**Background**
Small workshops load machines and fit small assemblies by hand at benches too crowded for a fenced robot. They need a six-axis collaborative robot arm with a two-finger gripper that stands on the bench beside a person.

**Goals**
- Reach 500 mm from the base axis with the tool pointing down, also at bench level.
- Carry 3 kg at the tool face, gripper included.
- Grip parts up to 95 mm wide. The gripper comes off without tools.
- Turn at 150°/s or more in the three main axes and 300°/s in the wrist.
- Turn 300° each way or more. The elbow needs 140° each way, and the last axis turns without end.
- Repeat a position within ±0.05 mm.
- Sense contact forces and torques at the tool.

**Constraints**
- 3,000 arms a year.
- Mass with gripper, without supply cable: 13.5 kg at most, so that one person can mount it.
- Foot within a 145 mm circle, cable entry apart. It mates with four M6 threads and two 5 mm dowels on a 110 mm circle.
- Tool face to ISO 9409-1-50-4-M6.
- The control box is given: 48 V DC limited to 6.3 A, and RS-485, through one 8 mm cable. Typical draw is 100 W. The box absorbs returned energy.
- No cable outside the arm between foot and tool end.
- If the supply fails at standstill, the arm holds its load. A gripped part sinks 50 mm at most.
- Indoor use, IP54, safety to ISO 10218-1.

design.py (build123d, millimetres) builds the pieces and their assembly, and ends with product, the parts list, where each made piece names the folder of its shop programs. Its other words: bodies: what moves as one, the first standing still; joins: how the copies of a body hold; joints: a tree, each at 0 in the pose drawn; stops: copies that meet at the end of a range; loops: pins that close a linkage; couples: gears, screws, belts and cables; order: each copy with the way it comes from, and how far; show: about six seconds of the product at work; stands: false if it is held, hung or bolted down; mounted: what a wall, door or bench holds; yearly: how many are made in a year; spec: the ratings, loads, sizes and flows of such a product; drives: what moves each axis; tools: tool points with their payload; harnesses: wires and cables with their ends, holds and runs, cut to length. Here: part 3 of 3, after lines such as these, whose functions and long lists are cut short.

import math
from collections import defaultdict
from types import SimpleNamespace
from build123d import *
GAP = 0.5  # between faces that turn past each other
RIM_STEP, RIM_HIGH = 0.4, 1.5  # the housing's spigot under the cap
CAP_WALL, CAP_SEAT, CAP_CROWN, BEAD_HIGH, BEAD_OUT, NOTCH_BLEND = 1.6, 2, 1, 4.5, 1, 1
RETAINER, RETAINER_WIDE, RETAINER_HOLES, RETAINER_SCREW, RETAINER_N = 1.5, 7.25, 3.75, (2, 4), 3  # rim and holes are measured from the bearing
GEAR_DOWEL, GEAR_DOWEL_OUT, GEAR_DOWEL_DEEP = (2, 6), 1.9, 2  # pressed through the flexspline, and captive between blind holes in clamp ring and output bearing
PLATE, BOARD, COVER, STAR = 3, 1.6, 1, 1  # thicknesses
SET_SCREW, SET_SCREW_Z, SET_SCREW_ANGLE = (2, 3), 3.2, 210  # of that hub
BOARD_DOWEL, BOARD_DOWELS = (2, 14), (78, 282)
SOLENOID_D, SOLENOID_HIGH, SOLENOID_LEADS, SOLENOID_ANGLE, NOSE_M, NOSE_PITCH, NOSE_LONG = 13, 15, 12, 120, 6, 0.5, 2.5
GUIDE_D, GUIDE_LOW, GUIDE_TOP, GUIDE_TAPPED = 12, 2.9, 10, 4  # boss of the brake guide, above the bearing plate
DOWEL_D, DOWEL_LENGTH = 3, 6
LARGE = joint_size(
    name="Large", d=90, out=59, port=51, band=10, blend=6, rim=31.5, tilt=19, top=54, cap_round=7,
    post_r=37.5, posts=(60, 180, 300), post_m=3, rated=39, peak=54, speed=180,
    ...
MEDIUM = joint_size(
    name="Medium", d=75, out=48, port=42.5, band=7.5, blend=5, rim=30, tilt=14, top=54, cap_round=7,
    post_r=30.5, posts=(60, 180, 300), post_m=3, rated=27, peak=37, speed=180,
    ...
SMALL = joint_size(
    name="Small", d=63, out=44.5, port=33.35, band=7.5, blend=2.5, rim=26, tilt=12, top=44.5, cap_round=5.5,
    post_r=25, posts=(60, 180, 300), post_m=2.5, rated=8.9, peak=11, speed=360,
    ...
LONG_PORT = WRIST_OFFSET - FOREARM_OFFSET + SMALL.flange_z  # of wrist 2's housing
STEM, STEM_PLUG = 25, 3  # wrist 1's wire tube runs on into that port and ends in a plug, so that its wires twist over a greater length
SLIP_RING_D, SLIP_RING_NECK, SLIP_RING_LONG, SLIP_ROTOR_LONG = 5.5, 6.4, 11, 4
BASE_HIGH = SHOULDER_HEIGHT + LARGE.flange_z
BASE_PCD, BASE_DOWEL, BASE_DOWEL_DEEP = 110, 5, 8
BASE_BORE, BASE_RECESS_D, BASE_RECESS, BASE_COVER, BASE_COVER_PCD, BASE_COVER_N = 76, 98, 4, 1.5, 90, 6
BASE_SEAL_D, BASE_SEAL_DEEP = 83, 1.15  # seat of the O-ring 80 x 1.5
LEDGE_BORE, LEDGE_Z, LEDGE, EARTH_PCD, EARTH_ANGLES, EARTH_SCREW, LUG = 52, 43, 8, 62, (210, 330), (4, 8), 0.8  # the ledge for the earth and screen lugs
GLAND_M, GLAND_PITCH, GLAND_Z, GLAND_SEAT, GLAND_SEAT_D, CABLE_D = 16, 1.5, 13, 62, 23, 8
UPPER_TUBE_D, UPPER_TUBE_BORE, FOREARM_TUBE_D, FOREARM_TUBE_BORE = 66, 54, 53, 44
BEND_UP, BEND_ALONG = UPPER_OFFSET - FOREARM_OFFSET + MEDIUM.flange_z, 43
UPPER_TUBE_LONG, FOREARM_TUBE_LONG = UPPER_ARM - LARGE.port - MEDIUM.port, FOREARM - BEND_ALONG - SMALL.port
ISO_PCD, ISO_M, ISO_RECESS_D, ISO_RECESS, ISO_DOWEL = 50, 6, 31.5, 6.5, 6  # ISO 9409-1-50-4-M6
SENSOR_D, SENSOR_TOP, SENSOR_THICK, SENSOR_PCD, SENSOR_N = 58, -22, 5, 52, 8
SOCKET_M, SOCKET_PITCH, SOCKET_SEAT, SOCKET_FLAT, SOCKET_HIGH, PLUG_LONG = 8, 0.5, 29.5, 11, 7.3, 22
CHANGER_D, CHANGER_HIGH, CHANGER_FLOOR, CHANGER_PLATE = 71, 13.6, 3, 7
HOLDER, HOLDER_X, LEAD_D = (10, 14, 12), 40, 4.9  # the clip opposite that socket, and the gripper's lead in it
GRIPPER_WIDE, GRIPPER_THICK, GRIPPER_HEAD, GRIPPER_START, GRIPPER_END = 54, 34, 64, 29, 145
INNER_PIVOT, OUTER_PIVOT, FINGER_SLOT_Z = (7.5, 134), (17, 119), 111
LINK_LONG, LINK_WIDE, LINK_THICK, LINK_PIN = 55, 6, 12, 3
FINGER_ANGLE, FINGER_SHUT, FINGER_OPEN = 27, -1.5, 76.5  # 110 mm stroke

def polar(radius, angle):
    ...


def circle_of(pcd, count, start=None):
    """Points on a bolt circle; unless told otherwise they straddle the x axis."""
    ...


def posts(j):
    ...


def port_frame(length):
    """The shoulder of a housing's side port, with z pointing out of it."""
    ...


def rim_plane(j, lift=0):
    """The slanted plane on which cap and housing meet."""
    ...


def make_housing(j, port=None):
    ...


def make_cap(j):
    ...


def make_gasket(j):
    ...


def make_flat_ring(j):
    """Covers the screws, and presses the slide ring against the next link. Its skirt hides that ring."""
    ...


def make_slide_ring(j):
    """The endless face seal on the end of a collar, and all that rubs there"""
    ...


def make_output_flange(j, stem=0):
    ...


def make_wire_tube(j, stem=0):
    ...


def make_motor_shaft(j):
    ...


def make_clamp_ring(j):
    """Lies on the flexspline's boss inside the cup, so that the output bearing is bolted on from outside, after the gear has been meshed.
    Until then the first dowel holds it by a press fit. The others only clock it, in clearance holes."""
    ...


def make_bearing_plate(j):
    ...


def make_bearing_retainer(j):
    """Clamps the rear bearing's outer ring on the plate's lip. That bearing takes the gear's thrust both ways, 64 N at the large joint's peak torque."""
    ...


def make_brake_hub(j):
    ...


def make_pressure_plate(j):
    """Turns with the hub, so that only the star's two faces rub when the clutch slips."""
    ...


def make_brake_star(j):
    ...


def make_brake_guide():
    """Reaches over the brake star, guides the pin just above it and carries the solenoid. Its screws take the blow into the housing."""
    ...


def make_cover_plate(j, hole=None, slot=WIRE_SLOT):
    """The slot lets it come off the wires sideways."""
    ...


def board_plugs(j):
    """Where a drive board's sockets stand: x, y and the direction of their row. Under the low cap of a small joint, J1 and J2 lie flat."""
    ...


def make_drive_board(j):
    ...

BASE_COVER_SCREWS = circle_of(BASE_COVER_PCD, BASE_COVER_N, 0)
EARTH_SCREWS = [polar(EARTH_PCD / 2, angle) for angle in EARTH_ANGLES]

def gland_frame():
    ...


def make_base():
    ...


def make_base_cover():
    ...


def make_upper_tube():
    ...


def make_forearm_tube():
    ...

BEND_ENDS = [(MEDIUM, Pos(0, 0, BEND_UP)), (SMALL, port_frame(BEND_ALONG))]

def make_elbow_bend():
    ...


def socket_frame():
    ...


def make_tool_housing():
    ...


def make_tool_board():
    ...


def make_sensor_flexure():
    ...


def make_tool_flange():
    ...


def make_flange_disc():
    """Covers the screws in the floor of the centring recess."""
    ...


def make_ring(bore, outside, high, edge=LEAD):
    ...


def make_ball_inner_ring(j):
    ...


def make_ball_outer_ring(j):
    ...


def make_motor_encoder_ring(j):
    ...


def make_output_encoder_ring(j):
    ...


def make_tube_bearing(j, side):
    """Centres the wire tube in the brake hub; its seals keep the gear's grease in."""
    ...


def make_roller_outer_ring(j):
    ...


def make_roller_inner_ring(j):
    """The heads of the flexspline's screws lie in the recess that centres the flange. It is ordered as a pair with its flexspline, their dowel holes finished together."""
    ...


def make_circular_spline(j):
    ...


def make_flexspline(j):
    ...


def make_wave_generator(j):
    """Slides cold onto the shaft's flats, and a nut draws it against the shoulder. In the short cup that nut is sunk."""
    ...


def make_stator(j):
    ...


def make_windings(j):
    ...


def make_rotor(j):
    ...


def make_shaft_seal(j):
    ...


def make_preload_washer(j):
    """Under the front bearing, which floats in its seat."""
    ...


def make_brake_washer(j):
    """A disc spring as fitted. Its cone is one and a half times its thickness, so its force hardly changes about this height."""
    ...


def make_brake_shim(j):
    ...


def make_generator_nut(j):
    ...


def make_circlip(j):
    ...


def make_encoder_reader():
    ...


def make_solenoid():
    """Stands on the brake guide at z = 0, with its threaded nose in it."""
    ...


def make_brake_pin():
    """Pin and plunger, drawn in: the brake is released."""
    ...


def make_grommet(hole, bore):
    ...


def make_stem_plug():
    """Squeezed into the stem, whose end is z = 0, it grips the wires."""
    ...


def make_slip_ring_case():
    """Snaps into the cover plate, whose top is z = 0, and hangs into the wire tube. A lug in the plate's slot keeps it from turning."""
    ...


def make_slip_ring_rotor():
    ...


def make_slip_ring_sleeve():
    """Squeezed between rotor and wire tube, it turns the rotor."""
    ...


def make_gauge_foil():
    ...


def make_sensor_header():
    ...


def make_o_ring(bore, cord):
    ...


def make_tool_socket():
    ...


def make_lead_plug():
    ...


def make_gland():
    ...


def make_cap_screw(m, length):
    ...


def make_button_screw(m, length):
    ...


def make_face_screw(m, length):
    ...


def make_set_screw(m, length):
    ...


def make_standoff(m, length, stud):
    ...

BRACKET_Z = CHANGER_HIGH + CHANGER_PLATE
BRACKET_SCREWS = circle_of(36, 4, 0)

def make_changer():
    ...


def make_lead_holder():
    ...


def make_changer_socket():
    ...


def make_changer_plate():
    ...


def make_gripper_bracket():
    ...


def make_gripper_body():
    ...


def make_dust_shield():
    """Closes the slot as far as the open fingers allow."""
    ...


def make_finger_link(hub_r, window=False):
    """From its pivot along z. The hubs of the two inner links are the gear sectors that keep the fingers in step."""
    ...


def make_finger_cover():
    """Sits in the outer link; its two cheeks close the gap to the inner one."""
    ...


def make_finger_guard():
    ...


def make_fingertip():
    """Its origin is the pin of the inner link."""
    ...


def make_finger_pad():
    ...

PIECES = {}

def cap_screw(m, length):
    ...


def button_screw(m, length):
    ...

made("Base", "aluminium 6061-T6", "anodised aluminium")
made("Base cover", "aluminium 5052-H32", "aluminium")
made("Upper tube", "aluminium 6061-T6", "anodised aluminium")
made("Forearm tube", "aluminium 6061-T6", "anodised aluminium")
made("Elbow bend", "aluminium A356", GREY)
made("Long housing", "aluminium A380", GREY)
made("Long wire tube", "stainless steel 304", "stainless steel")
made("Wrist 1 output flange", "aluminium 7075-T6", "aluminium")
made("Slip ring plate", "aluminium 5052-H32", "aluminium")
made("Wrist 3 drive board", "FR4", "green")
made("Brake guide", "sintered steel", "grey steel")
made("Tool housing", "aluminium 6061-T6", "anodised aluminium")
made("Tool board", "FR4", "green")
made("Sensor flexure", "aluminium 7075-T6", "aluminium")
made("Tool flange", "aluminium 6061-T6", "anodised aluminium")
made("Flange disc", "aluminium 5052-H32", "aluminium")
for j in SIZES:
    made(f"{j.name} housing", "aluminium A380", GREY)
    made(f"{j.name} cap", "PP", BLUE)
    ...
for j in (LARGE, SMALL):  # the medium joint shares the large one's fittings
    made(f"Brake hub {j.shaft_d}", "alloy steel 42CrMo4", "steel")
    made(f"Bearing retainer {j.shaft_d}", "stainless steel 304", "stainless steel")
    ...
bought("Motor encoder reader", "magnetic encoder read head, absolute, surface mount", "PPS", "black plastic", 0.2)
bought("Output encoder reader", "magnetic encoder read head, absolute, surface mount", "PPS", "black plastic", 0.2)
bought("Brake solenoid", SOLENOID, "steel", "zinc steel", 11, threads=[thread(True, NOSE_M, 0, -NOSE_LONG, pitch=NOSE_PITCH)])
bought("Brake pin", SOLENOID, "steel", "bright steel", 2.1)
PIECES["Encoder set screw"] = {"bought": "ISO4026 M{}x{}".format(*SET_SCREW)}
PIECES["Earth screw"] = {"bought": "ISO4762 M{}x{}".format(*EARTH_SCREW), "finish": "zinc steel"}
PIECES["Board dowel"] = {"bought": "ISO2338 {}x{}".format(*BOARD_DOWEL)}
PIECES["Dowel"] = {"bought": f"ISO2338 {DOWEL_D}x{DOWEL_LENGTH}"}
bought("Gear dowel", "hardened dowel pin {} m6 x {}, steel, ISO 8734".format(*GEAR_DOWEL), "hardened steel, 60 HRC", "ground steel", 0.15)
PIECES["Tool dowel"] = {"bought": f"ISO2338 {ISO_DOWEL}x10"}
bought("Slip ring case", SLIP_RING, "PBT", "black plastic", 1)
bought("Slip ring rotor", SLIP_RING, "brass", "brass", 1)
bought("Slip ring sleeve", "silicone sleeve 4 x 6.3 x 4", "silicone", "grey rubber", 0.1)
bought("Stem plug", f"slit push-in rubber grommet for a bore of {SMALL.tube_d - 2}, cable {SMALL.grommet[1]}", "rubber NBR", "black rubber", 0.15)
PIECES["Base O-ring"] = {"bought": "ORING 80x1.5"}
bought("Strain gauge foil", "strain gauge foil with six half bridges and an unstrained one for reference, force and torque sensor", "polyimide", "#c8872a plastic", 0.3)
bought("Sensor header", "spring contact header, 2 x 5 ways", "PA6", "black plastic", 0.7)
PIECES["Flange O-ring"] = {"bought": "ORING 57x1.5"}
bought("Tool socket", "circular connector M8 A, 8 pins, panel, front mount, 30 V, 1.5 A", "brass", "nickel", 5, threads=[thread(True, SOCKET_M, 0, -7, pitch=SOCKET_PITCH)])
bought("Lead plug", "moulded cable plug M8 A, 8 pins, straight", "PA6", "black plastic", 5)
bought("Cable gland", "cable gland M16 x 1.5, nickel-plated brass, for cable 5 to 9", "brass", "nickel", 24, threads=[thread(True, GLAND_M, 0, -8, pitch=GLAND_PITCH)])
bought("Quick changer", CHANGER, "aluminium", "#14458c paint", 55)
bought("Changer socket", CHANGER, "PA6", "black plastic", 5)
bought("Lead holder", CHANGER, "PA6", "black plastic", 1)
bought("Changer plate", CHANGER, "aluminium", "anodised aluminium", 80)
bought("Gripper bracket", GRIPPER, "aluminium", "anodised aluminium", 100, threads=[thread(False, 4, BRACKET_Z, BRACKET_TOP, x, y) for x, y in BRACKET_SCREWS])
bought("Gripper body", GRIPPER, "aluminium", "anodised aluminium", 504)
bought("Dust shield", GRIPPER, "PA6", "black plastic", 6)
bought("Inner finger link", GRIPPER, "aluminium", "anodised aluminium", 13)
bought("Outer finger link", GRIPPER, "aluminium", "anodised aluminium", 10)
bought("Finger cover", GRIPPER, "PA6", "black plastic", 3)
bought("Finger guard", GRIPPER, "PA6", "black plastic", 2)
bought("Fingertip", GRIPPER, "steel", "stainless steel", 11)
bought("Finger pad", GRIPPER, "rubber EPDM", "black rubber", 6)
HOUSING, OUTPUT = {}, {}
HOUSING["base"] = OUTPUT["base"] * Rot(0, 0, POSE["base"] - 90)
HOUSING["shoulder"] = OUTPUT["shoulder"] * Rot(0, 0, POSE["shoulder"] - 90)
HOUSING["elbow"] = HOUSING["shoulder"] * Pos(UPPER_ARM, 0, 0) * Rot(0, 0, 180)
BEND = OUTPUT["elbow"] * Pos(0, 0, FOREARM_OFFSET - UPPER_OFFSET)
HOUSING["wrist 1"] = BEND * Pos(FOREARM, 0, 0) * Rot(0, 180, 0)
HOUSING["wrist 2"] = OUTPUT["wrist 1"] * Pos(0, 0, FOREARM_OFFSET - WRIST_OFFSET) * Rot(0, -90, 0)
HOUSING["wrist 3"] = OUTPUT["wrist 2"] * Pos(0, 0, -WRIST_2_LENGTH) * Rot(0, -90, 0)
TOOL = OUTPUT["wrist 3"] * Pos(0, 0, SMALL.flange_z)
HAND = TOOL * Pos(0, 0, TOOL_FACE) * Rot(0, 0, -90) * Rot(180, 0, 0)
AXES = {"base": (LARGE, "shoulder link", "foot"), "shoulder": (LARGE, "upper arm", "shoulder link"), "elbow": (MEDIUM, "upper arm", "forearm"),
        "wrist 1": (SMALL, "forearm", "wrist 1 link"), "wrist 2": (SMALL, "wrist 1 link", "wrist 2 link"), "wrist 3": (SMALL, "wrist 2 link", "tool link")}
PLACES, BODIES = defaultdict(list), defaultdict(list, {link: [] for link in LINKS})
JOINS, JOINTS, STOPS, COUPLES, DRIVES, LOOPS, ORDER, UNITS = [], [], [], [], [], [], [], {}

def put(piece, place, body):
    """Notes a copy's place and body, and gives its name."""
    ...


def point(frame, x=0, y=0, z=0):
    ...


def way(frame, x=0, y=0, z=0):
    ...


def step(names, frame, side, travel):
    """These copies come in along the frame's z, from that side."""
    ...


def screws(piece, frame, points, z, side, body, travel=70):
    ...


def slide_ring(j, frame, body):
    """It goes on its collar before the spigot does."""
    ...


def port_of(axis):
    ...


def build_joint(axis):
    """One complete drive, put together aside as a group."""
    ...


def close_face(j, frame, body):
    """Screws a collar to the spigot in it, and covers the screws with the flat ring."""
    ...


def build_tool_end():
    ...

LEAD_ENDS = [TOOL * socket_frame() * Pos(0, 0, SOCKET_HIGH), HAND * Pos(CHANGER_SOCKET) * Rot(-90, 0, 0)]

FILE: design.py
def build_gripper():
    body, parts, links = "tool link", [], []
    changer, dowel = [put(piece, HAND, body) for piece in ("Quick changer", "Changer socket", "Lead holder")], put("Tool dowel", HAND * Pos(0, -ISO_PCD / 2, -6), body)
    case, plate = put("Gripper body", HAND, body), put("Changer plate", HAND, body)
    for name, side in (("gripper", HAND), ("second finger", HAND * Rot(0, 0, 180))):
        inner, outer = [side * Pos(x, 0, z) * Rot(0, FINGER_ANGLE, 0) for x, z in (INNER_PIVOT, OUTER_PIVOT)]
        tip, axis = inner * Pos(0, 0, LINK_LONG) * Rot(0, -FINGER_ANGLE, 0), way(side, y=1)
        links.append(put("Inner finger link", inner, f"{name} inner link"))
        parts += [links[-1], put("Finger guard", inner, f"{name} inner link"), put("Outer finger link", outer, f"{name} outer link"), put("Finger cover", outer, f"{name} outer link"),
                  put("Fingertip", tip, f"{name} tip"), put("Finger pad", tip, f"{name} tip")]
        JOINTS.extend([{"name": name, "type": "hinge", "on": body, "moves": f"{name} inner link", "at": point(inner), "axis": axis, "range": [FINGER_SHUT - FINGER_ANGLE, FINGER_OPEN - FINGER_ANGLE]},
                       {"name": f"{name} outer link", "type": "hinge", "on": body, "moves": f"{name} outer link", "at": point(outer), "axis": axis},
                       {"name": f"{name} tip", "type": "hinge", "on": f"{name} inner link", "moves": f"{name} tip", "at": point(tip), "axis": axis}])
        LOOPS.append({"between": [f"{name} tip", f"{name} outer link"], "at": point(outer, z=LINK_LONG), "axis": axis})
    COUPLES.append({"follows": "second finger", "drive": "gripper", "ratio": 1, "between": links[::-1], "unit": True})
    DRIVES.append({"joint": "gripper", "by": [case, links[0]], "rated": 4, "peak": 4.4, "speed": 70, "brake": True})
    plugs = [put("Lead plug", end, body) for end in LEAD_ENDS]
    ORDER.extend([
        step(dowel, HAND, 1, 15), step(changer, HAND, 1, 20), screws(cap_screw(ISO_M, 10), HAND, circle_of(ISO_PCD, 4), CHANGER_FLOOR, 1, body),
        {"group": "gripper", "steps": [{"put": [case, put("Gripper bracket", HAND, body), put("Dust shield", HAND, body), *parts]}, step(plate, HAND, -1, 20), screws(cap_screw(4, 10), HAND, BRACKET_SCREWS, BRACKET_Z - 5, -1, body)]},
        step("@gripper", HAND, 1, 20), *[step(plug, end, 1, 12) for plug, end in zip(plugs, LEAD_ENDS)]])
    # Each plug is pushed in and held by its M8 coupling nut
    JOINS.extend([[dowel, "Tool flange-1", "press"], [plugs[0], UNITS["tool"].socket, "press"], [plugs[1], changer[1], "press"]])


FLOOR = Location()
ORDER += [{"put": [put("Base", FLOOR, "foot")]}, step(put("Cable gland", gland_frame(), "foot"), gland_frame(), 1, 20), slide_ring(LARGE, Pos(0, 0, BASE_HIGH), "foot"),
          screws("Earth screw", FLOOR, EARTH_SCREWS, LEDGE_Z - LUG, -1, "foot")]
for axis in AXES:
    build_joint(axis)
ORDER += [{"group": "upper tube", "steps": [{"put": [put("Upper tube", port_of("shoulder"), "upper arm")]}]},
          {"group": "forearm tube", "steps": [{"put": [put("Forearm tube", BEND * port_frame(BEND_ALONG), "forearm")]}]},
          {"group": "elbow bend", "steps": [{"put": [put("Elbow bend", BEND, "forearm")]}, *[slide_ring(j, BEND * frame, "forearm") for j, frame in BEND_ENDS]]},
          {"group": "tool housing", "steps": [{"put": [put("Tool housing", TOOL, "tool link")]}, slide_ring(SMALL, TOOL, "tool link")]}]
# group, the collar at which it joins the arm, the side of that collar that it comes from, the collar's size and body
for group, frame, side, j, body in (("base", Pos(0, 0, BASE_HIGH), 1, LARGE, "foot"), ("shoulder", port_of("base"), 1, LARGE, "shoulder link"), ("upper tube", port_of("shoulder"), 1, LARGE, "upper arm"),
                                    ("elbow", port_of("elbow"), -1, MEDIUM, "upper arm"), ("elbow bend", BEND * Pos(0, 0, BEND_UP), -1, MEDIUM, "forearm"),
                                    ("forearm tube", BEND * port_frame(BEND_ALONG), 1, SMALL, "forearm"),
                                    *[(axis, port_of(axis), -1, SMALL, AXES[axis][1]) for axis in ("wrist 1", "wrist 2", "wrist 3")], ("tool housing", TOOL, -1, SMALL, "tool link")):
    ORDER.append(step(f"@{group}", frame, side, 20))
    close_face(j, frame, body)
build_tool_end()
for axis, (j, link, _) in AXES.items():
    at = HOUSING[axis]
    ORDER += [step(put(f"{j.name} cap gasket", at * rim_plane(j, RIM_HIGH).location, link), at, 1, 40), step(put(f"{j.name} cap", at, link), at, 1, 40),
              screws(button_screw(j.post_m, round(2 * j.post_m)), at, posts(j), j.cap_z + CAP_SEAT, 1, link, 15)]
ORDER += [step(put("Base O-ring", Pos(0, 0, BASE_RECESS + BASE_SEAL_DEEP / 2), "foot"), FLOOR, -1, 10), step(put("Base cover", Pos(0, 0, BASE_RECESS - BASE_COVER), "foot"), FLOOR, -1, 10),
          screws(button_screw(3, 6), FLOOR, BASE_COVER_SCREWS, BASE_RECESS - BASE_COVER, -1, "foot", 15)]
build_gripper()

# ================================================================ wiring
# Rails: 48 V from the control box through the base cable, 2.1 A as a rule, limited there to 6.3 A, which every wire and contact as far as wrist 1 bears. No mains enters the arm.
# Each wrist's board fuses the finer lead in its shaft: 4 A before AWG24 PTFE, which bears 5 A, and in wrist 3 0.75 A before the slip ring's 1.5 A.
# On every drive board a 0.5 A fuse guards the brake leads and the 3.3 V converter, 0.1 A.
# The tool board makes 24 V, 0.6 A, for the tool socket and the gripper's lead.
# Stop: the motors brake, then the pins drop. The box's braking resistor, on the arm's side of its stop switch, takes the returned energy and holds the rail under 52 V.
# The pins don't wait for the rail to die: each of a joint's two processors cuts bridge and coil by a switch of its own if the rail leaves 44 to 53 V, the box is silent for 10 ms, or the two disagree.
# On each drive board: J1 and J2 pass 48 V and the RS-485 bus on, J3 is the motor's bridge, J4 the brake's switch; both encoder readers are soldered to it.
# In the wrists J1 has six ways, two of them empty, and J2 four, so that the fused and the unfused lead can't change places.
# Every bus lead is laid as two twisted pairs, supply and RS-485. The base cable's earth core and its screen each end in a lug on the bare ledge of the base.
# A joint gets its shaft lead, and a tube its taped lead, on the bench. On the arm only finished plugs are fed through the ports and plugged, so a joint comes off whole.
# The force sensor's gauges reach their converter on the tool board through the spring contacts of the sensor header.
# Pins 1 and 2 of the tool socket are analogue inputs, or the RS-485 pair that commands the gripper.
BUS_LIMIT, TOOL_AMPS = 6.3, 0.4
BUS_CONTACTS = {20: (6.5, 0.53), 24: (5, 0.21), 26: (4, 0.13)}  # wire gauge: amps and mm2 of its Micro-Fit or Pico-Lock contact, with two ways loaded
TOOL_NETS = ["AI2", "AI3", "DI1", "DI0", "+24V", "DO1", "DO0", "GND"]
TOOL_COLOURS = ["white", "brown", "green", "yellow", "grey", "pink", "blue", "red"]
HARNESSES = []
# cut lengths between plugs and holds
LENGTHS = {"Large motor leads": [60], "Medium motor leads": [60], "Small motor leads": [52], "Large brake leads": [27, 18], "Medium brake leads": [23, 18], "Small brake leads": [20, 18],
           "Base cable": [57, 38], "Base tail": [48], "Lug leads": [60], "Base bus": [70, 121, 38], "Shoulder bus": [83, 118, 38], "Upper arm bus": [118, 85, 110], "Elbow bus": [80, 100, 35], "Forearm bus": [85, 70, 60],
           "Wrist 1 bus": [45, 110, 27], "Wrist 2 bus": [54, 90, 27], "Slip ring leads": [25], "Tool bus": [107], "Tool socket leads": [45], "Gripper lead": [126, 140], "Gripper inner lead": [9]}


def harness(name, after, stations, kind=None, cover=None, **words):
    """A harness of one run. A station is a named end or hold, or a point that the fitter leads it through."""
    ends, holds, run, lengths = {}, {}, [], iter(LENGTHS[kind or name])
    for station in stations:
        if isinstance(station, tuple):
            label, where = station
            (holds if label.endswith(("grommet", "gland", "tape", "holder")) else ends)[label] = where
            run += [label] if station is stations[-1] else [label, next(lengths)]
        else:
            run.append(station)
    HARNESSES.append({"name": name, "after": after, "ends": ends, "holds": holds, "runs": [{"via": run, "cover": cover} if cover else run], **words})


def branch(start, label, end, kind, **words):
    """A further run of the last harness, from one of its stations to a new end."""
    HARNESSES[-1]["ends"][label] = end
    HARNESSES[-1]["runs"].append({"via": [start, *LENGTHS[kind], label], **words})


def socket_of(unit, ref, **words):
    return {"board": UNITS[unit].board, "ref": ref, "keyed": "each lead reaches its own socket only", **words}


def bus_socket(axis, ref, gauge=20, **words):
    amps, mm2 = BUS_CONTACTS[gauge]
    return socket_of(axis, ref, amps=amps, mm2=mm2, **words)


def inline_plug(frame, side, mate, body, after):
    return {"by": "Micro-Fit 2x2", "at": point(frame), "out": way(frame, z=side), "row": way(frame, y=1), "mates": mate, "body": body, "after": after, "amps": BUS_CONTACTS[20][0]}


def bus_wires(gauge, amps, plus="+48V"):
    return [[net, f"a.{pin}", f"b.{pin}", wire, load] for pin, (net, wire, load) in
            enumerate(((plus, f"AWG{gauge} PTFE flex red", amps), ("GND", f"AWG{gauge} PTFE flex black", amps), ("A", "AWG28 PTFE flex white", 0.05), ("B", "AWG28 PTFE flex black", 0.05)), 1)]


def bus_to(axis, gauge=20, plus="+48V"):
    """The wires that feed this joint and all beyond it, each at its rated current."""
    beyond = list(AXES.values())[list(AXES).index(axis):]
    return bus_wires(gauge, round(min(BUS_LIMIT, TOOL_AMPS + sum(j.amps for j, _, _ in beyond)), 1), plus)


def plug_top(j):
    return j.board_top + (8.4 if j is SMALL else 17)


def grommet_hold(axis, top):
    j, u = AXES[axis][0], UNITS[axis]
    return f"{'top' if top else 'low'} grommet", {"by": u.top_grommet if top else u.low_grommet, "at": point(HOUSING[axis], z=(j.cover_z if top else u.low_z) + COVER / 2), "along": way(HOUSING[axis], z=1)}


def over_cover(axis):
    """The arch from the middle of the cover plate to J1."""
    j = AXES[axis][0]
    x, y, _ = board_plugs(j)["J1"]
    crown = j.top - CAP_WALL - (2.8 if j is MEDIUM else 4.5)
    return [point(HOUSING[axis], share * x, share * y, z) for share, z in ([(0.2, crown), (0.45, j.cover_z + 2)] if j is SMALL else [(0.5, crown)])]


def through_shaft(axis, gauge=20):
    return [grommet_hold(axis, False), grommet_hold(axis, True), *over_cover(axis), ("b", bus_socket(axis, "J1", gauge, fitted_in_place=True))]


def down_the_flat(axis, ref):
    """From a socket over the board's edge, and down past the bearing plate."""
    j = AXES[axis][0]
    (x, y, _), gap = board_plugs(j)[ref], j.flat + 3.2
    arch = [] if j is SMALL and ref == "J2" else [((x + gap) / 2, y, plug_top(j) + 5), (gap, y, plug_top(j) - 1)]
    return [point(HOUSING[axis], *place) for place in (*arch, (gap, 0.7 * y, j.plate_top))]


def out_of_port(axis):
    j = AXES[axis][0]
    return [*down_the_flat(axis, "J2"), point(HOUSING[axis], j.flat + (4 if axis == "wrist 2" else 8), 1.5, 2)]


def along_tube(copy, frame, bore, long):
    """Tape holds the wires to the tube's wall near both ends."""
    return [(f"{label} tape", {"by": "tape", "on": copy, "at": point(frame, 0, bore / 2 - 1.5, z), "along": way(frame, z=1)}) for label, z in (("first", 35), ("second", long - 35))]

def wire_joint(axis):
    j, u, at, title = AXES[axis][0], UNITS[axis], HOUSING[axis], axis.capitalize()
    leads = {"on": u.windings, "by": "lead", "at": point(at, *polar(j.motor_d / 2 - j.motor_rim, -12), j.stack_top + j.winding / 2 + 0.4), "out": way(at, x=1), "row": way(at, y=1), "pitch": 1.4}
    harness(f"{title} motor leads", f"@{axis} board", [("a", socket_of(axis, "J3")), *down_the_flat(axis, "J3"), ("b", leads)], f"{j.name} motor leads",
            wires=[[phase, f"a.{pin}", f"b.{pin}", f"AWG{24 if j is SMALL else 22} PTFE {colour}", j.amps] for pin, (phase, colour) in enumerate(zip("UVW", ("red", "white", "black")), 1)])
    # The solenoid's thread may stop with its leads at any angle. They are cut for the worst, facing away from J4, and are taped to its side with what is left over.
    (x, y, _), (x0, y0) = board_plugs(j)["J4"], polar(j.pin_r, SOLENOID_ANGLE)
    coil, r = at * Pos(x0, y0, j.plate_top + GUIDE_TOP + SOLENOID_LEADS) * Rot(0, 0, math.degrees(math.atan2(y - y0, x - x0))), SOLENOID_D / 2
    leads = {"on": u.solenoid, "by": "lead", "at": point(coil, -r), "out": way(coil, -1), "row": way(coil, z=1), "pitch": 1}
    tape = {"by": "tape", "on": u.solenoid, "at": point(coil, 0, r + 0.8), "along": way(coil, -1)}
    harness(f"{title} brake leads", u.solenoid, [("a", socket_of(axis, "J4")), ("tape", tape), point(coil, *polar(r + 4, 150)), ("b", leads)], f"{j.name} brake leads",
            wires=[["+48V_AUX", "a.1", "b.1", "AWG30 PTFE red", 0.08], ["BRAKE", "a.2", "b.2", "AWG30 PTFE blue", 0.08]])


for axis in AXES:
    wire_joint(axis)
GLAND, BASE_PAIR, BEND_PAIR = gland_frame(), Pos(0, 5, 46), BEND * port_frame(BEND_ALONG - 8)
BASE_WIRES = [*bus_wires(18, BUS_LIMIT), ["PE", "a.5", "earth.1", "AWG18 PTFE flex green-yellow", 0], ["SCREEN", "a.6", "screen.1", "AWG22 PTFE flex grey", 0]]
harness("Base cable", "Cable gland-1", [("box", {"by": "open", "at": point(GLAND, z=65), "out": way(GLAND, z=-1)}), ("gland", {"by": "Cable gland-1", "at": point(GLAND, z=8), "along": way(GLAND, z=1)}),
                                        ("a", {"by": "strip", "at": point(GLAND, z=-30), "along": way(GLAND, z=-1)})],
        wires=BASE_WIRES, cables=[{"kind": "3x0.82 + 2x0.08 screened cable with twisted pairs and drain wire", "d": CABLE_D, "from": "box", "to": "a",
                                   "cores": [[net, str(pin), str(pin), wire.split()[-1], amps] for pin, (net, _, _, wire, amps) in enumerate(BASE_WIRES, 1)]}])
branch("a", "b", inline_plug(BASE_PAIR, -1, "Base bus.a", "foot", "@base") | {"fitted_in_place": True}, "Base tail", cover="twisted")
for n, (label, (x, y)) in enumerate(zip(("earth", "screen"), EARTH_SCREWS), 1):
    branch("a", label, {"on": f"Earth screw-{n}", "by": f"ring M{EARTH_SCREW[0]}", "at": [x, y, LEDGE_Z], "out": way(FLOOR, -x, LEDGE_BORE / 2 - y), "row": [0, 0, -1],
                        "after": f"Earth screw-{n}", "fitted_in_place": True}, "Lug leads")
harness("Base bus", UNITS["base"].top_grommet, [("a", inline_plug(BASE_PAIR, 1, "Base cable.b", "foot", "@base")), *through_shaft("base")], cover="twisted", wires=bus_to("base"))
harness("Shoulder bus", UNITS["shoulder"].top_grommet, [("a", bus_socket("base", "J2", after="@shoulder")), *out_of_port("base"), *through_shaft("shoulder")], cover="twisted", wires=bus_to("shoulder"))
harness("Upper arm bus", "Upper tube-1", [("a", bus_socket("shoulder", "J2", after="@upper tube")), *out_of_port("shoulder"), *along_tube("Upper tube-1", port_of("shoulder"), UPPER_TUBE_BORE, UPPER_TUBE_LONG),
                                          *out_of_port("elbow")[::-1], ("b", bus_socket("elbow", "J2", after="@elbow"))], cover="twisted", wires=bus_to("elbow"))
harness("Elbow bus", UNITS["elbow"].top_grommet, [("a", inline_plug(BEND_PAIR, -1, "Forearm bus.b", "forearm", "@forearm tube")), *through_shaft("elbow")], cover="twisted", wires=bus_to("wrist 1"))
harness("Forearm bus", "Forearm tube-1", [("a", bus_socket("wrist 1", "J2", after="@wrist 1")), *out_of_port("wrist 1"), *along_tube("Forearm tube-1", port_of("wrist 1"), FOREARM_TUBE_BORE, FOREARM_TUBE_LONG),
                                          ("b", inline_plug(BEND_PAIR, 1, "Elbow bus.a", "forearm", "@forearm tube"))], cover="twisted", wires=bus_to("wrist 1"))
for inner, outer in (("wrist 1", "wrist 2"), ("wrist 2", "wrist 3")):
    harness(f"{inner.capitalize()} bus", UNITS[inner].top_grommet, [("a", bus_socket(outer, "J2", 24, after=f"@{outer}")), *out_of_port(outer), *through_shaft(inner, 24)],
            cover="twisted", wires=bus_to(outer, 24, "+48V>+48V_ONWARD"))
SLIP = HOUSING["wrist 3"] * Pos(0, 0, SMALL.cover_z + COVER)
SLIP_LEADS = [{"on": copy, "by": "lead", "at": point(SLIP, z=z), "out": way(SLIP, z=z), "row": way(SLIP, y=1), "pitch": 1.1}
              for copy, z in zip(UNITS["wrist 3"].slip_ring, (1, -SLIP_RING_LONG - GAP - SLIP_ROTOR_LONG))]
harness("Slip ring leads", "@slip ring", [("a", SLIP_LEADS[0]), *over_cover("wrist 3"), ("b", bus_socket("wrist 3", "J1", 26))], cover="twisted", wires=bus_wires(26, TOOL_AMPS, "+48V_ONWARD"))
harness("Tool bus", "@slip ring", [("a", SLIP_LEADS[1]), point(TOOL, z=SMALL.web_z - SMALL.flange_z), point(TOOL, z=-12), point(TOOL, -6, 0, SENSOR_TOP + 2.5),
                                   ("b", socket_of("tool", "J1", after="@tool board", fitted_in_place=True))], cover="twisted", wires=bus_wires(26, TOOL_AMPS))
TOOL_CORES = [[net, str(pin), str(pin), colour, 0.6 if net in ("+24V", "GND") else 0.05] for pin, (net, colour) in enumerate(zip(TOOL_NETS, TOOL_COLOURS), 1)]
SOCKET_LOOP = [(17, -6, -11), (14, -14, -15), (10.5, -7, -19)]  # long enough to be put in their housing outside the bore
harness("Tool socket leads", UNITS["tool"].socket,
        [("a", {"on": UNITS["tool"].socket, "by": "lead", "at": point(TOOL * socket_frame(), z=-7), "out": way(TOOL, x=-1), "row": way(TOOL, y=1), "pitch": 0.8}),
         *[point(TOOL, *place) for place in SOCKET_LOOP], ("b", socket_of("tool", "J2", fitted_in_place=True))],
        wires=[[net, f"a.{pin}", f"b.{pin}", f"AWG30 PTFE {colour}", amps] for net, pin, _, colour, amps in TOOL_CORES])
LEAD_PLUGS = [(label, {"on": socket, "drawn": f"Lead plug-{n}", "by": "M8 8", "at": point(end, z=PLUG_LONG), "out": way(end, z=1)})
              for n, (label, socket, end) in enumerate(zip("ab", (UNITS["tool"].socket, "Changer socket-1"), LEAD_ENDS), 1)]
LEAD_LOOPS = [[point(HAND, *place) for place in loop] for loop in ([(1, -73, -20), (6, -67, -2), (30, -32, 7)], [(25, 36, 9), (-3, 54, 9), (-28, 58, 7)])]  # round the quick changer
LEAD_HOLD = ("holder", {"by": "Lead holder-1", "at": point(HAND, HOLDER_X, 0, CHANGER_HIGH / 2), "along": way(HAND, y=1)})
harness("Gripper lead", "Lead plug-2", [LEAD_PLUGS[0], *LEAD_LOOPS[0], LEAD_HOLD, *LEAD_LOOPS[1], LEAD_PLUGS[1]],
        cables=[{"kind": "8x0.14 cable", "d": LEAD_D, "from": "a", "to": "b", "cores": TOOL_CORES}])
harness("Gripper inner lead", "Changer plate-1", [(label, {"on": copy, "by": "lead", "at": point(HAND, z=z), "out": way(HAND, z=out), "row": way(HAND, x=1), "pitch": 1})
                                                  for label, copy, z, out in (("a", "Changer plate-1", BRACKET_Z, 1), ("b", "Gripper body-1", GRIPPER_START, -1))],
        wires=[[net, f"a.{pin}", f"b.{pin}", f"AWG28 PTFE {colour}", amps] for pin, (net, _, _, colour, amps) in enumerate((TOOL_CORES[k] for k in (0, 1, 4, 7)), 1)])


def copies(piece, shape):
    return [place * shape for place in PLACES[piece]]


if __name__ == "__main__":
    assembly = Compound(children=[
        *copies("Base", make_base()),  # Base
        *copies("Base cover", make_base_cover()),  # Base cover
        *copies("Upper tube", make_upper_tube()),  # Upper tube
        *copies("Elbow bend", make_elbow_bend()),  # Elbow bend
        *copies("Forearm tube", make_forearm_tube()),  # Forearm tube
        *copies("Tool housing", make_tool_housing()),  # Tool housing
        *copies("Tool board", make_tool_board()),  # Tool board
        *copies("Sensor flexure", make_sensor_flexure()),  # Sensor flexure
        *copies("Tool flange", make_tool_flange()),  # Tool flange
        *copies("Flange disc", make_flange_disc()),  # Flange disc
        *copies("Long housing", make_housing(SMALL, LONG_PORT)),  # Long housing
        *copies("Long wire tube", make_wire_tube(SMALL, STEM)),  # Long wire tube
        *copies("Wrist 1 output flange", make_output_flange(SMALL, STEM)),  # Wrist 1 output flange
        *copies("Slip ring plate", make_cover_plate(SMALL, SLIP_RING_NECK + 0.1, SLIP_RING_D + 0.2)),  # Slip ring plate
        *copies("Wrist 3 drive board", make_drive_board(SMALL)),  # Wrist 3 drive board
        *copies("Brake guide", make_brake_guide()),  # Brake guide
        *copies("Large housing", make_housing(LARGE)),  # Large housing
        *copies("Large cap", make_cap(LARGE)),  # Large cap
        *copies("Large cap gasket", make_gasket(LARGE)),  # Large cap gasket
        *copies("Large flat ring", make_flat_ring(LARGE)),  # Large flat ring
        *copies("Large slide ring", make_slide_ring(LARGE)),  # Large slide ring
        *copies("Large output flange", make_output_flange(LARGE)),  # Large output flange
        *copies("Large wire tube", make_wire_tube(LARGE)),  # Large wire tube
        *copies("Large motor shaft", make_motor_shaft(LARGE)),  # Large motor shaft
        *copies("Large clamp ring", make_clamp_ring(LARGE)),  # Large clamp ring
        *copies("Large bearing plate", make_bearing_plate(LARGE)),  # Large bearing plate
        *copies("Large brake star", make_brake_star(LARGE)),  # Large brake star
        *copies("Large brake washer", make_brake_washer(LARGE)),  # Large brake washer
        *copies("Large cover plate", make_cover_plate(LARGE)),  # Large cover plate
        *copies("Large drive board", make_drive_board(LARGE)),  # Large drive board
        *copies("Large circular spline", make_circular_spline(LARGE)),  # Large circular spline
        *copies("Large flexspline", make_flexspline(LARGE)),  # Large flexspline
        *copies("Large wave generator", make_wave_generator(LARGE)),  # Large wave generator
        *copies("Large generator nut", make_generator_nut(LARGE)),  # Large generator nut
        *copies("Large stator", make_stator(LARGE)),  # Large stator
        *copies("Large windings", make_windings(LARGE)),  # Large windings
        *copies("Large rotor", make_rotor(LARGE)),  # Large rotor
        *copies("Large output bearing outer ring", make_roller_outer_ring(LARGE)),  # Large output bearing outer ring
        *copies("Large output bearing inner ring", make_roller_inner_ring(LARGE)),  # Large output bearing inner ring
        *copies("Medium housing", make_housing(MEDIUM)),  # Medium housing
        *copies("Medium cap", make_cap(MEDIUM)),  # Medium cap
        *copies("Medium cap gasket", make_gasket(MEDIUM)),  # Medium cap gasket
        *copies("Medium flat ring", make_flat_ring(MEDIUM)),  # Medium flat ring
        *copies("Medium slide ring", make_slide_ring(MEDIUM)),  # Medium slide ring
        *copies("Medium output flange", make_output_flange(MEDIUM)),  # Medium output flange
        *copies("Medium wire tube", make_wire_tube(MEDIUM)),  # Medium wire tube
        *copies("Medium motor shaft", make_motor_shaft(MEDIUM)),  # Medium motor shaft
        *copies("Medium clamp ring", make_clamp_ring(MEDIUM)),  # Medium clamp ring
        *copies("Medium bearing plate", make_bearing_plate(MEDIUM)),  # Medium bearing plate
        *copies("Medium brake star", make_brake_star(MEDIUM)),  # Medium brake star
        *copies("Medium brake washer", make_brake_washer(MEDIUM)),  # Medium brake washer
        *copies("Medium cover plate", make_cover_plate(MEDIUM)),  # Medium cover plate
        *copies("Medium drive board", make_drive_board(MEDIUM)),  # Medium drive board
        *copies("Medium circular spline", make_circular_spline(MEDIUM)),  # Medium circular spline
        *copies("Medium flexspline", make_flexspline(MEDIUM)),  # Medium flexspline
        *copies("Medium wave generator", make_wave_generator(MEDIUM)),  # Medium wave generator
        *copies("Medium generator nut", make_generator_nut(MEDIUM)),  # Medium generator nut
        *copies("Medium stator", make_stator(MEDIUM)),  # Medium stator
        *copies("Medium windings", make_windings(MEDIUM)),  # Medium windings
        *copies("Medium rotor", make_rotor(MEDIUM)),  # Medium rotor
        *copies("Medium output bearing outer ring", make_roller_outer_ring(MEDIUM)),  # Medium output bearing outer ring
        *copies("Medium output bearing inner ring", make_roller_inner_ring(MEDIUM)),  # Medium output bearing inner ring
        *copies("Small housing", make_housing(SMALL)),  # Small housing
        *copies("Small cap", make_cap(SMALL)),  # Small cap
        *copies("Small cap gasket", make_gasket(SMALL)),  # Small cap gasket
        *copies("Small flat ring", make_flat_ring(SMALL)),  # Small flat ring
        *copies("Small slide ring", make_slide_ring(SMALL)),  # Small slide ring
        *copies("Small output flange", make_output_flange(SMALL)),  # Small output flange
        *copies("Small wire tube", make_wire_tube(SMALL)),  # Small wire tube
        *copies("Small motor shaft", make_motor_shaft(SMALL)),  # Small motor shaft
        *copies("Small clamp ring", make_clamp_ring(SMALL)),  # Small clamp ring
        *copies("Small bearing plate", make_bearing_plate(SMALL)),  # Small bearing plate
        *copies("Small brake star", make_brake_star(SMALL)),  # Small brake star
        *copies("Small brake washer", make_brake_washer(SMALL)),  # Small brake washer
        *copies("Small cover plate", make_cover_plate(SMALL)),  # Small cover plate
        *copies("Small drive board", make_drive_board(SMALL)),  # Small drive board
        *copies("Small circular spline", make_circular_spline(SMALL)),  # Small circular spline
        *copies("Small flexspline", make_flexspline(SMALL)),  # Small flexspline
        *copies("Small wave generator", make_wave_generator(SMALL)),  # Small wave generator
        *copies("Small generator nut", make_generator_nut(SMALL)),  # Small generator nut
        *copies("Small stator", make_stator(SMALL)),  # Small stator
        *copies("Small windings", make_windings(SMALL)),  # Small windings
        *copies("Small rotor", make_rotor(SMALL)),  # Small rotor
        *copies("Small output bearing outer ring", make_roller_outer_ring(SMALL)),  # Small output bearing outer ring
        *copies("Small output bearing inner ring", make_roller_inner_ring(SMALL)),  # Small output bearing inner ring
        *copies("Bearing 6803 inner ring", make_ball_inner_ring(LARGE)),  # Bearing 6803 inner ring
        *copies("Bearing 6803 outer ring", make_ball_outer_ring(LARGE)),  # Bearing 6803 outer ring
        *copies("Brake hub 17", make_brake_hub(LARGE)),  # Brake hub 17
        *copies("Bearing retainer 17", make_bearing_retainer(LARGE)),  # Bearing retainer 17
        *copies("Pressure plate 17", make_pressure_plate(LARGE)),  # Pressure plate 17
        *copies("Brake shim 17", make_brake_shim(LARGE)),  # Brake shim 17
        *copies("Shaft seal 17", make_shaft_seal(LARGE)),  # Shaft seal 17
        *copies("Preload washer 17", make_preload_washer(LARGE)),  # Preload washer 17
        *copies("Circlip 17", make_circlip(LARGE)),  # Circlip 17
        *copies("Motor encoder ring 17", make_motor_encoder_ring(LARGE)),  # Motor encoder ring 17
        *copies("Grommet 10", make_grommet(*LARGE.grommet)),  # Grommet 10
        *copies("Output encoder ring 10", make_output_encoder_ring(LARGE)),  # Output encoder ring 10
        *copies("Tube bearing 10 inner ring", make_tube_bearing(LARGE, "inner")),  # Tube bearing 10 inner ring
        *copies("Tube bearing 10 outer ring", make_tube_bearing(LARGE, "outer")),  # Tube bearing 10 outer ring
        *copies("Bearing 6801 inner ring", make_ball_inner_ring(SMALL)),  # Bearing 6801 inner ring
        *copies("Bearing 6801 outer ring", make_ball_outer_ring(SMALL)),  # Bearing 6801 outer ring
        *copies("Brake hub 12", make_brake_hub(SMALL)),  # Brake hub 12
        *copies("Bearing retainer 12", make_bearing_retainer(SMALL)),  # Bearing retainer 12
        *copies("Pressure plate 12", make_pressure_plate(SMALL)),  # Pressure plate 12
        *copies("Brake shim 12", make_brake_shim(SMALL)),  # Brake shim 12
        *copies("Shaft seal 12", make_shaft_seal(SMALL)),  # Shaft seal 12
        *copies("Preload washer 12", make_preload_washer(SMALL)),  # Preload washer 12
        *copies("Circlip 12", make_circlip(SMALL)),  # Circlip 12
        *copies("Motor encoder ring 12", make_motor_encoder_ring(SMALL)),  # Motor encoder ring 12
        *copies("Grommet 8", make_grommet(*SMALL.grommet)),  # Grommet 8
        *copies("Output encoder ring 8", make_output_encoder_ring(SMALL)),  # Output encoder ring 8
        *copies("Tube bearing 8 inner ring", make_tube_bearing(SMALL, "inner")),  # Tube bearing 8 inner ring
        *copies("Tube bearing 8 outer ring", make_tube_bearing(SMALL, "outer")),  # Tube bearing 8 outer ring
        *copies("Motor encoder reader", make_encoder_reader()),  # Motor encoder reader
        *copies("Output encoder reader", make_encoder_reader()),  # Output encoder reader
        *copies("Brake solenoid", make_solenoid()),  # Brake solenoid
        *copies("Brake pin", make_brake_pin()),  # Brake pin
        *copies("Encoder set screw", make_set_screw(*SET_SCREW)),  # Encoder set screw
        *copies("Board dowel", make_ring(0, *BOARD_DOWEL, 0.2)),  # Board dowel
        *copies("Dowel", make_ring(0, DOWEL_D, DOWEL_LENGTH)),  # Dowel
        *copies("Gear dowel", make_ring(0, *GEAR_DOWEL, 0.2)),  # Gear dowel
        *copies("Tool dowel", make_ring(0, ISO_DOWEL, 10)),  # Tool dowel
        *copies("Slip ring case", make_slip_ring_case()),  # Slip ring case
        *copies("Slip ring rotor", make_slip_ring_rotor()),  # Slip ring rotor
        *copies("Stem plug", make_stem_plug()),  # Stem plug
        *copies("Strain gauge foil", make_gauge_foil()),  # Strain gauge foil
        *copies("Sensor header", make_sensor_header()),  # Sensor header
        *copies("Base O-ring", make_o_ring(80, 1.5)),  # Base O-ring
        *copies("Flange O-ring", make_o_ring(57, 1.5)),  # Flange O-ring
        *copies("Tool socket", make_tool_socket()),  # Tool socket
        *copies("Lead plug", make_lead_plug()),  # Lead plug
        *copies("Cable gland", make_gland()),  # Cable gland
        *copies("Quick changer", make_changer()),  # Quick changer
        *copies("Changer socket", make_changer_socket()),  # Changer socket
        *copies("Lead holder", make_lead_holder()),  # Lead holder
        *copies("Changer plate", make_changer_plate()),  # Changer plate
        *copies("Gripper bracket", make_gripper_bracket()),  # Gripper bracket
        *copies("Gripper body", make_gripper_body()),  # Gripper body
        *copies("Inner finger link", make_finger_link(INNER_PIVOT[0] - 0.5)),  # Inner finger link
        *copies("Outer finger link", make_finger_link(4, window=True)),  # Outer finger link
        *copies("Finger cover", make_finger_cover()),  # Finger cover
        *copies("Finger guard", make_finger_guard()),  # Finger guard
        *copies("Fingertip", make_fingertip()),  # Fingertip
        *copies("Finger pad", make_finger_pad()),  # Finger pad
        *copies("Button screw M2.5x5", make_button_screw(2.5, 5)),  # Button screw M2.5x5
        *copies("Button screw M3x6", make_button_screw(3, 6)),  # Button screw M3x6
        *copies("Face screw M3x8", make_face_screw(3, 8)),  # Face screw M3x8
        *copies("Face screw M4x10", make_face_screw(4, 10)),  # Face screw M4x10
        *copies("Retainer screw M2x4", make_face_screw(*RETAINER_SCREW)),  # Retainer screw M2x4
        *copies("Earth screw", make_cap_screw(*EARTH_SCREW)),  # Earth screw
        *copies("Screw M2.5x10", make_cap_screw(2.5, 10)),  # Screw M2.5x10
        *copies("Screw M2.5x12", make_cap_screw(2.5, 12)),  # Screw M2.5x12
        *copies("Screw M2.5x8", make_cap_screw(2.5, 8)),  # Screw M2.5x8
        *copies("Screw M3x10", make_cap_screw(3, 10)),  # Screw M3x10
        *copies("Screw M3x12", make_cap_screw(3, 12)),  # Screw M3x12
        *copies("Screw M3x8", make_cap_screw(3, 8)),  # Screw M3x8
        *copies("Screw M4x10", make_cap_screw(4, 10)),  # Screw M4x10
        *copies("Screw M4x12", make_cap_screw(4, 12)),  # Screw M4x12
        *copies("Screw M4x16", make_cap_screw(4, 16)),  # Screw M4x16
        *copies("Screw M4x8", make_cap_screw(4, 8)),  # Screw M4x8
        *copies("Screw M5x12", make_cap_screw(5, 12)),  # Screw M5x12
        *copies("Screw M6x10", make_cap_screw(6, 10)),  # Screw M6x10
        *copies("Standoff M2.5x5", make_standoff(2.5, 5, 4)),  # Standoff M2.5x5
        *copies("Standoff M2.5x6", make_standoff(2.5, 6, 5)),  # Standoff M2.5x6
        *copies("Standoff M2.5x8", make_standoff(2.5, 8, 8)),  # Standoff M2.5x8
        *copies("Standoff M3x10", make_standoff(3, 10, 6)),  # Standoff M3x10
        *copies("Standoff M3x15", make_standoff(3, 15, 6)),  # Standoff M3x15
        *copies("Standoff M3x8", make_standoff(3, 8, 8)),  # Standoff M3x8
        *copies("Slip ring sleeve", make_slip_ring_sleeve()),  # Slip ring sleeve
        *copies("Dust shield", make_dust_shield()),  # Dust shield
    ])

product = {
    "name": "Six-axis collaborative arm, 3 kg, with two-finger gripper",
    "yearly": 3000,
    "pieces": PIECES,
    "bodies": BODIES,
    "joins": JOINS,
    "joints": JOINTS,
    "stops": STOPS,
    "loops": LOOPS,
    "couples": COUPLES,
    "drives": DRIVES,
    "tools": [{"on": "Tool flange-1", "at": point(HAND), "payload_kg": 3}],
    "harnesses": HARNESSES,
    "order": ORDER,
    "show": [
        {"move": {"gripper": 35}, "seconds": 0.5},
        {"move": {"shoulder": 3, "elbow": 10, "wrist 1": -13}, "seconds": 0.8},
        {"move": {"gripper": -12}, "seconds": 0.5},
        {"move": {"base": 70, "shoulder": -40, "elbow": 35, "wrist 1": -40, "wrist 2": 50, "wrist 3": 90}, "seconds": 1.4},
        {"move": {"base": 160, "shoulder": -22, "elbow": 50, "wrist 1": -28, "wrist 2": 0, "wrist 3": 180}, "seconds": 1.4},
        {"move": {"gripper": 35}, "seconds": 0.5},
        {"move": {"base": 0, "shoulder": 0, "elbow": 0, "wrist 1": 0, "wrist 3": 0, "gripper": 0}, "seconds": 1.6}],
    "stands": False,
    "mounted": ["Base-1"],
    "spec": {"grams": 11000 + 840, "volts": 48, "watts": 100, "ip": 54, "mates": [["Base-1", f"PCD {BASE_PCD}"], ["Tool flange-1", f"PCD {ISO_PCD}"]]},
}
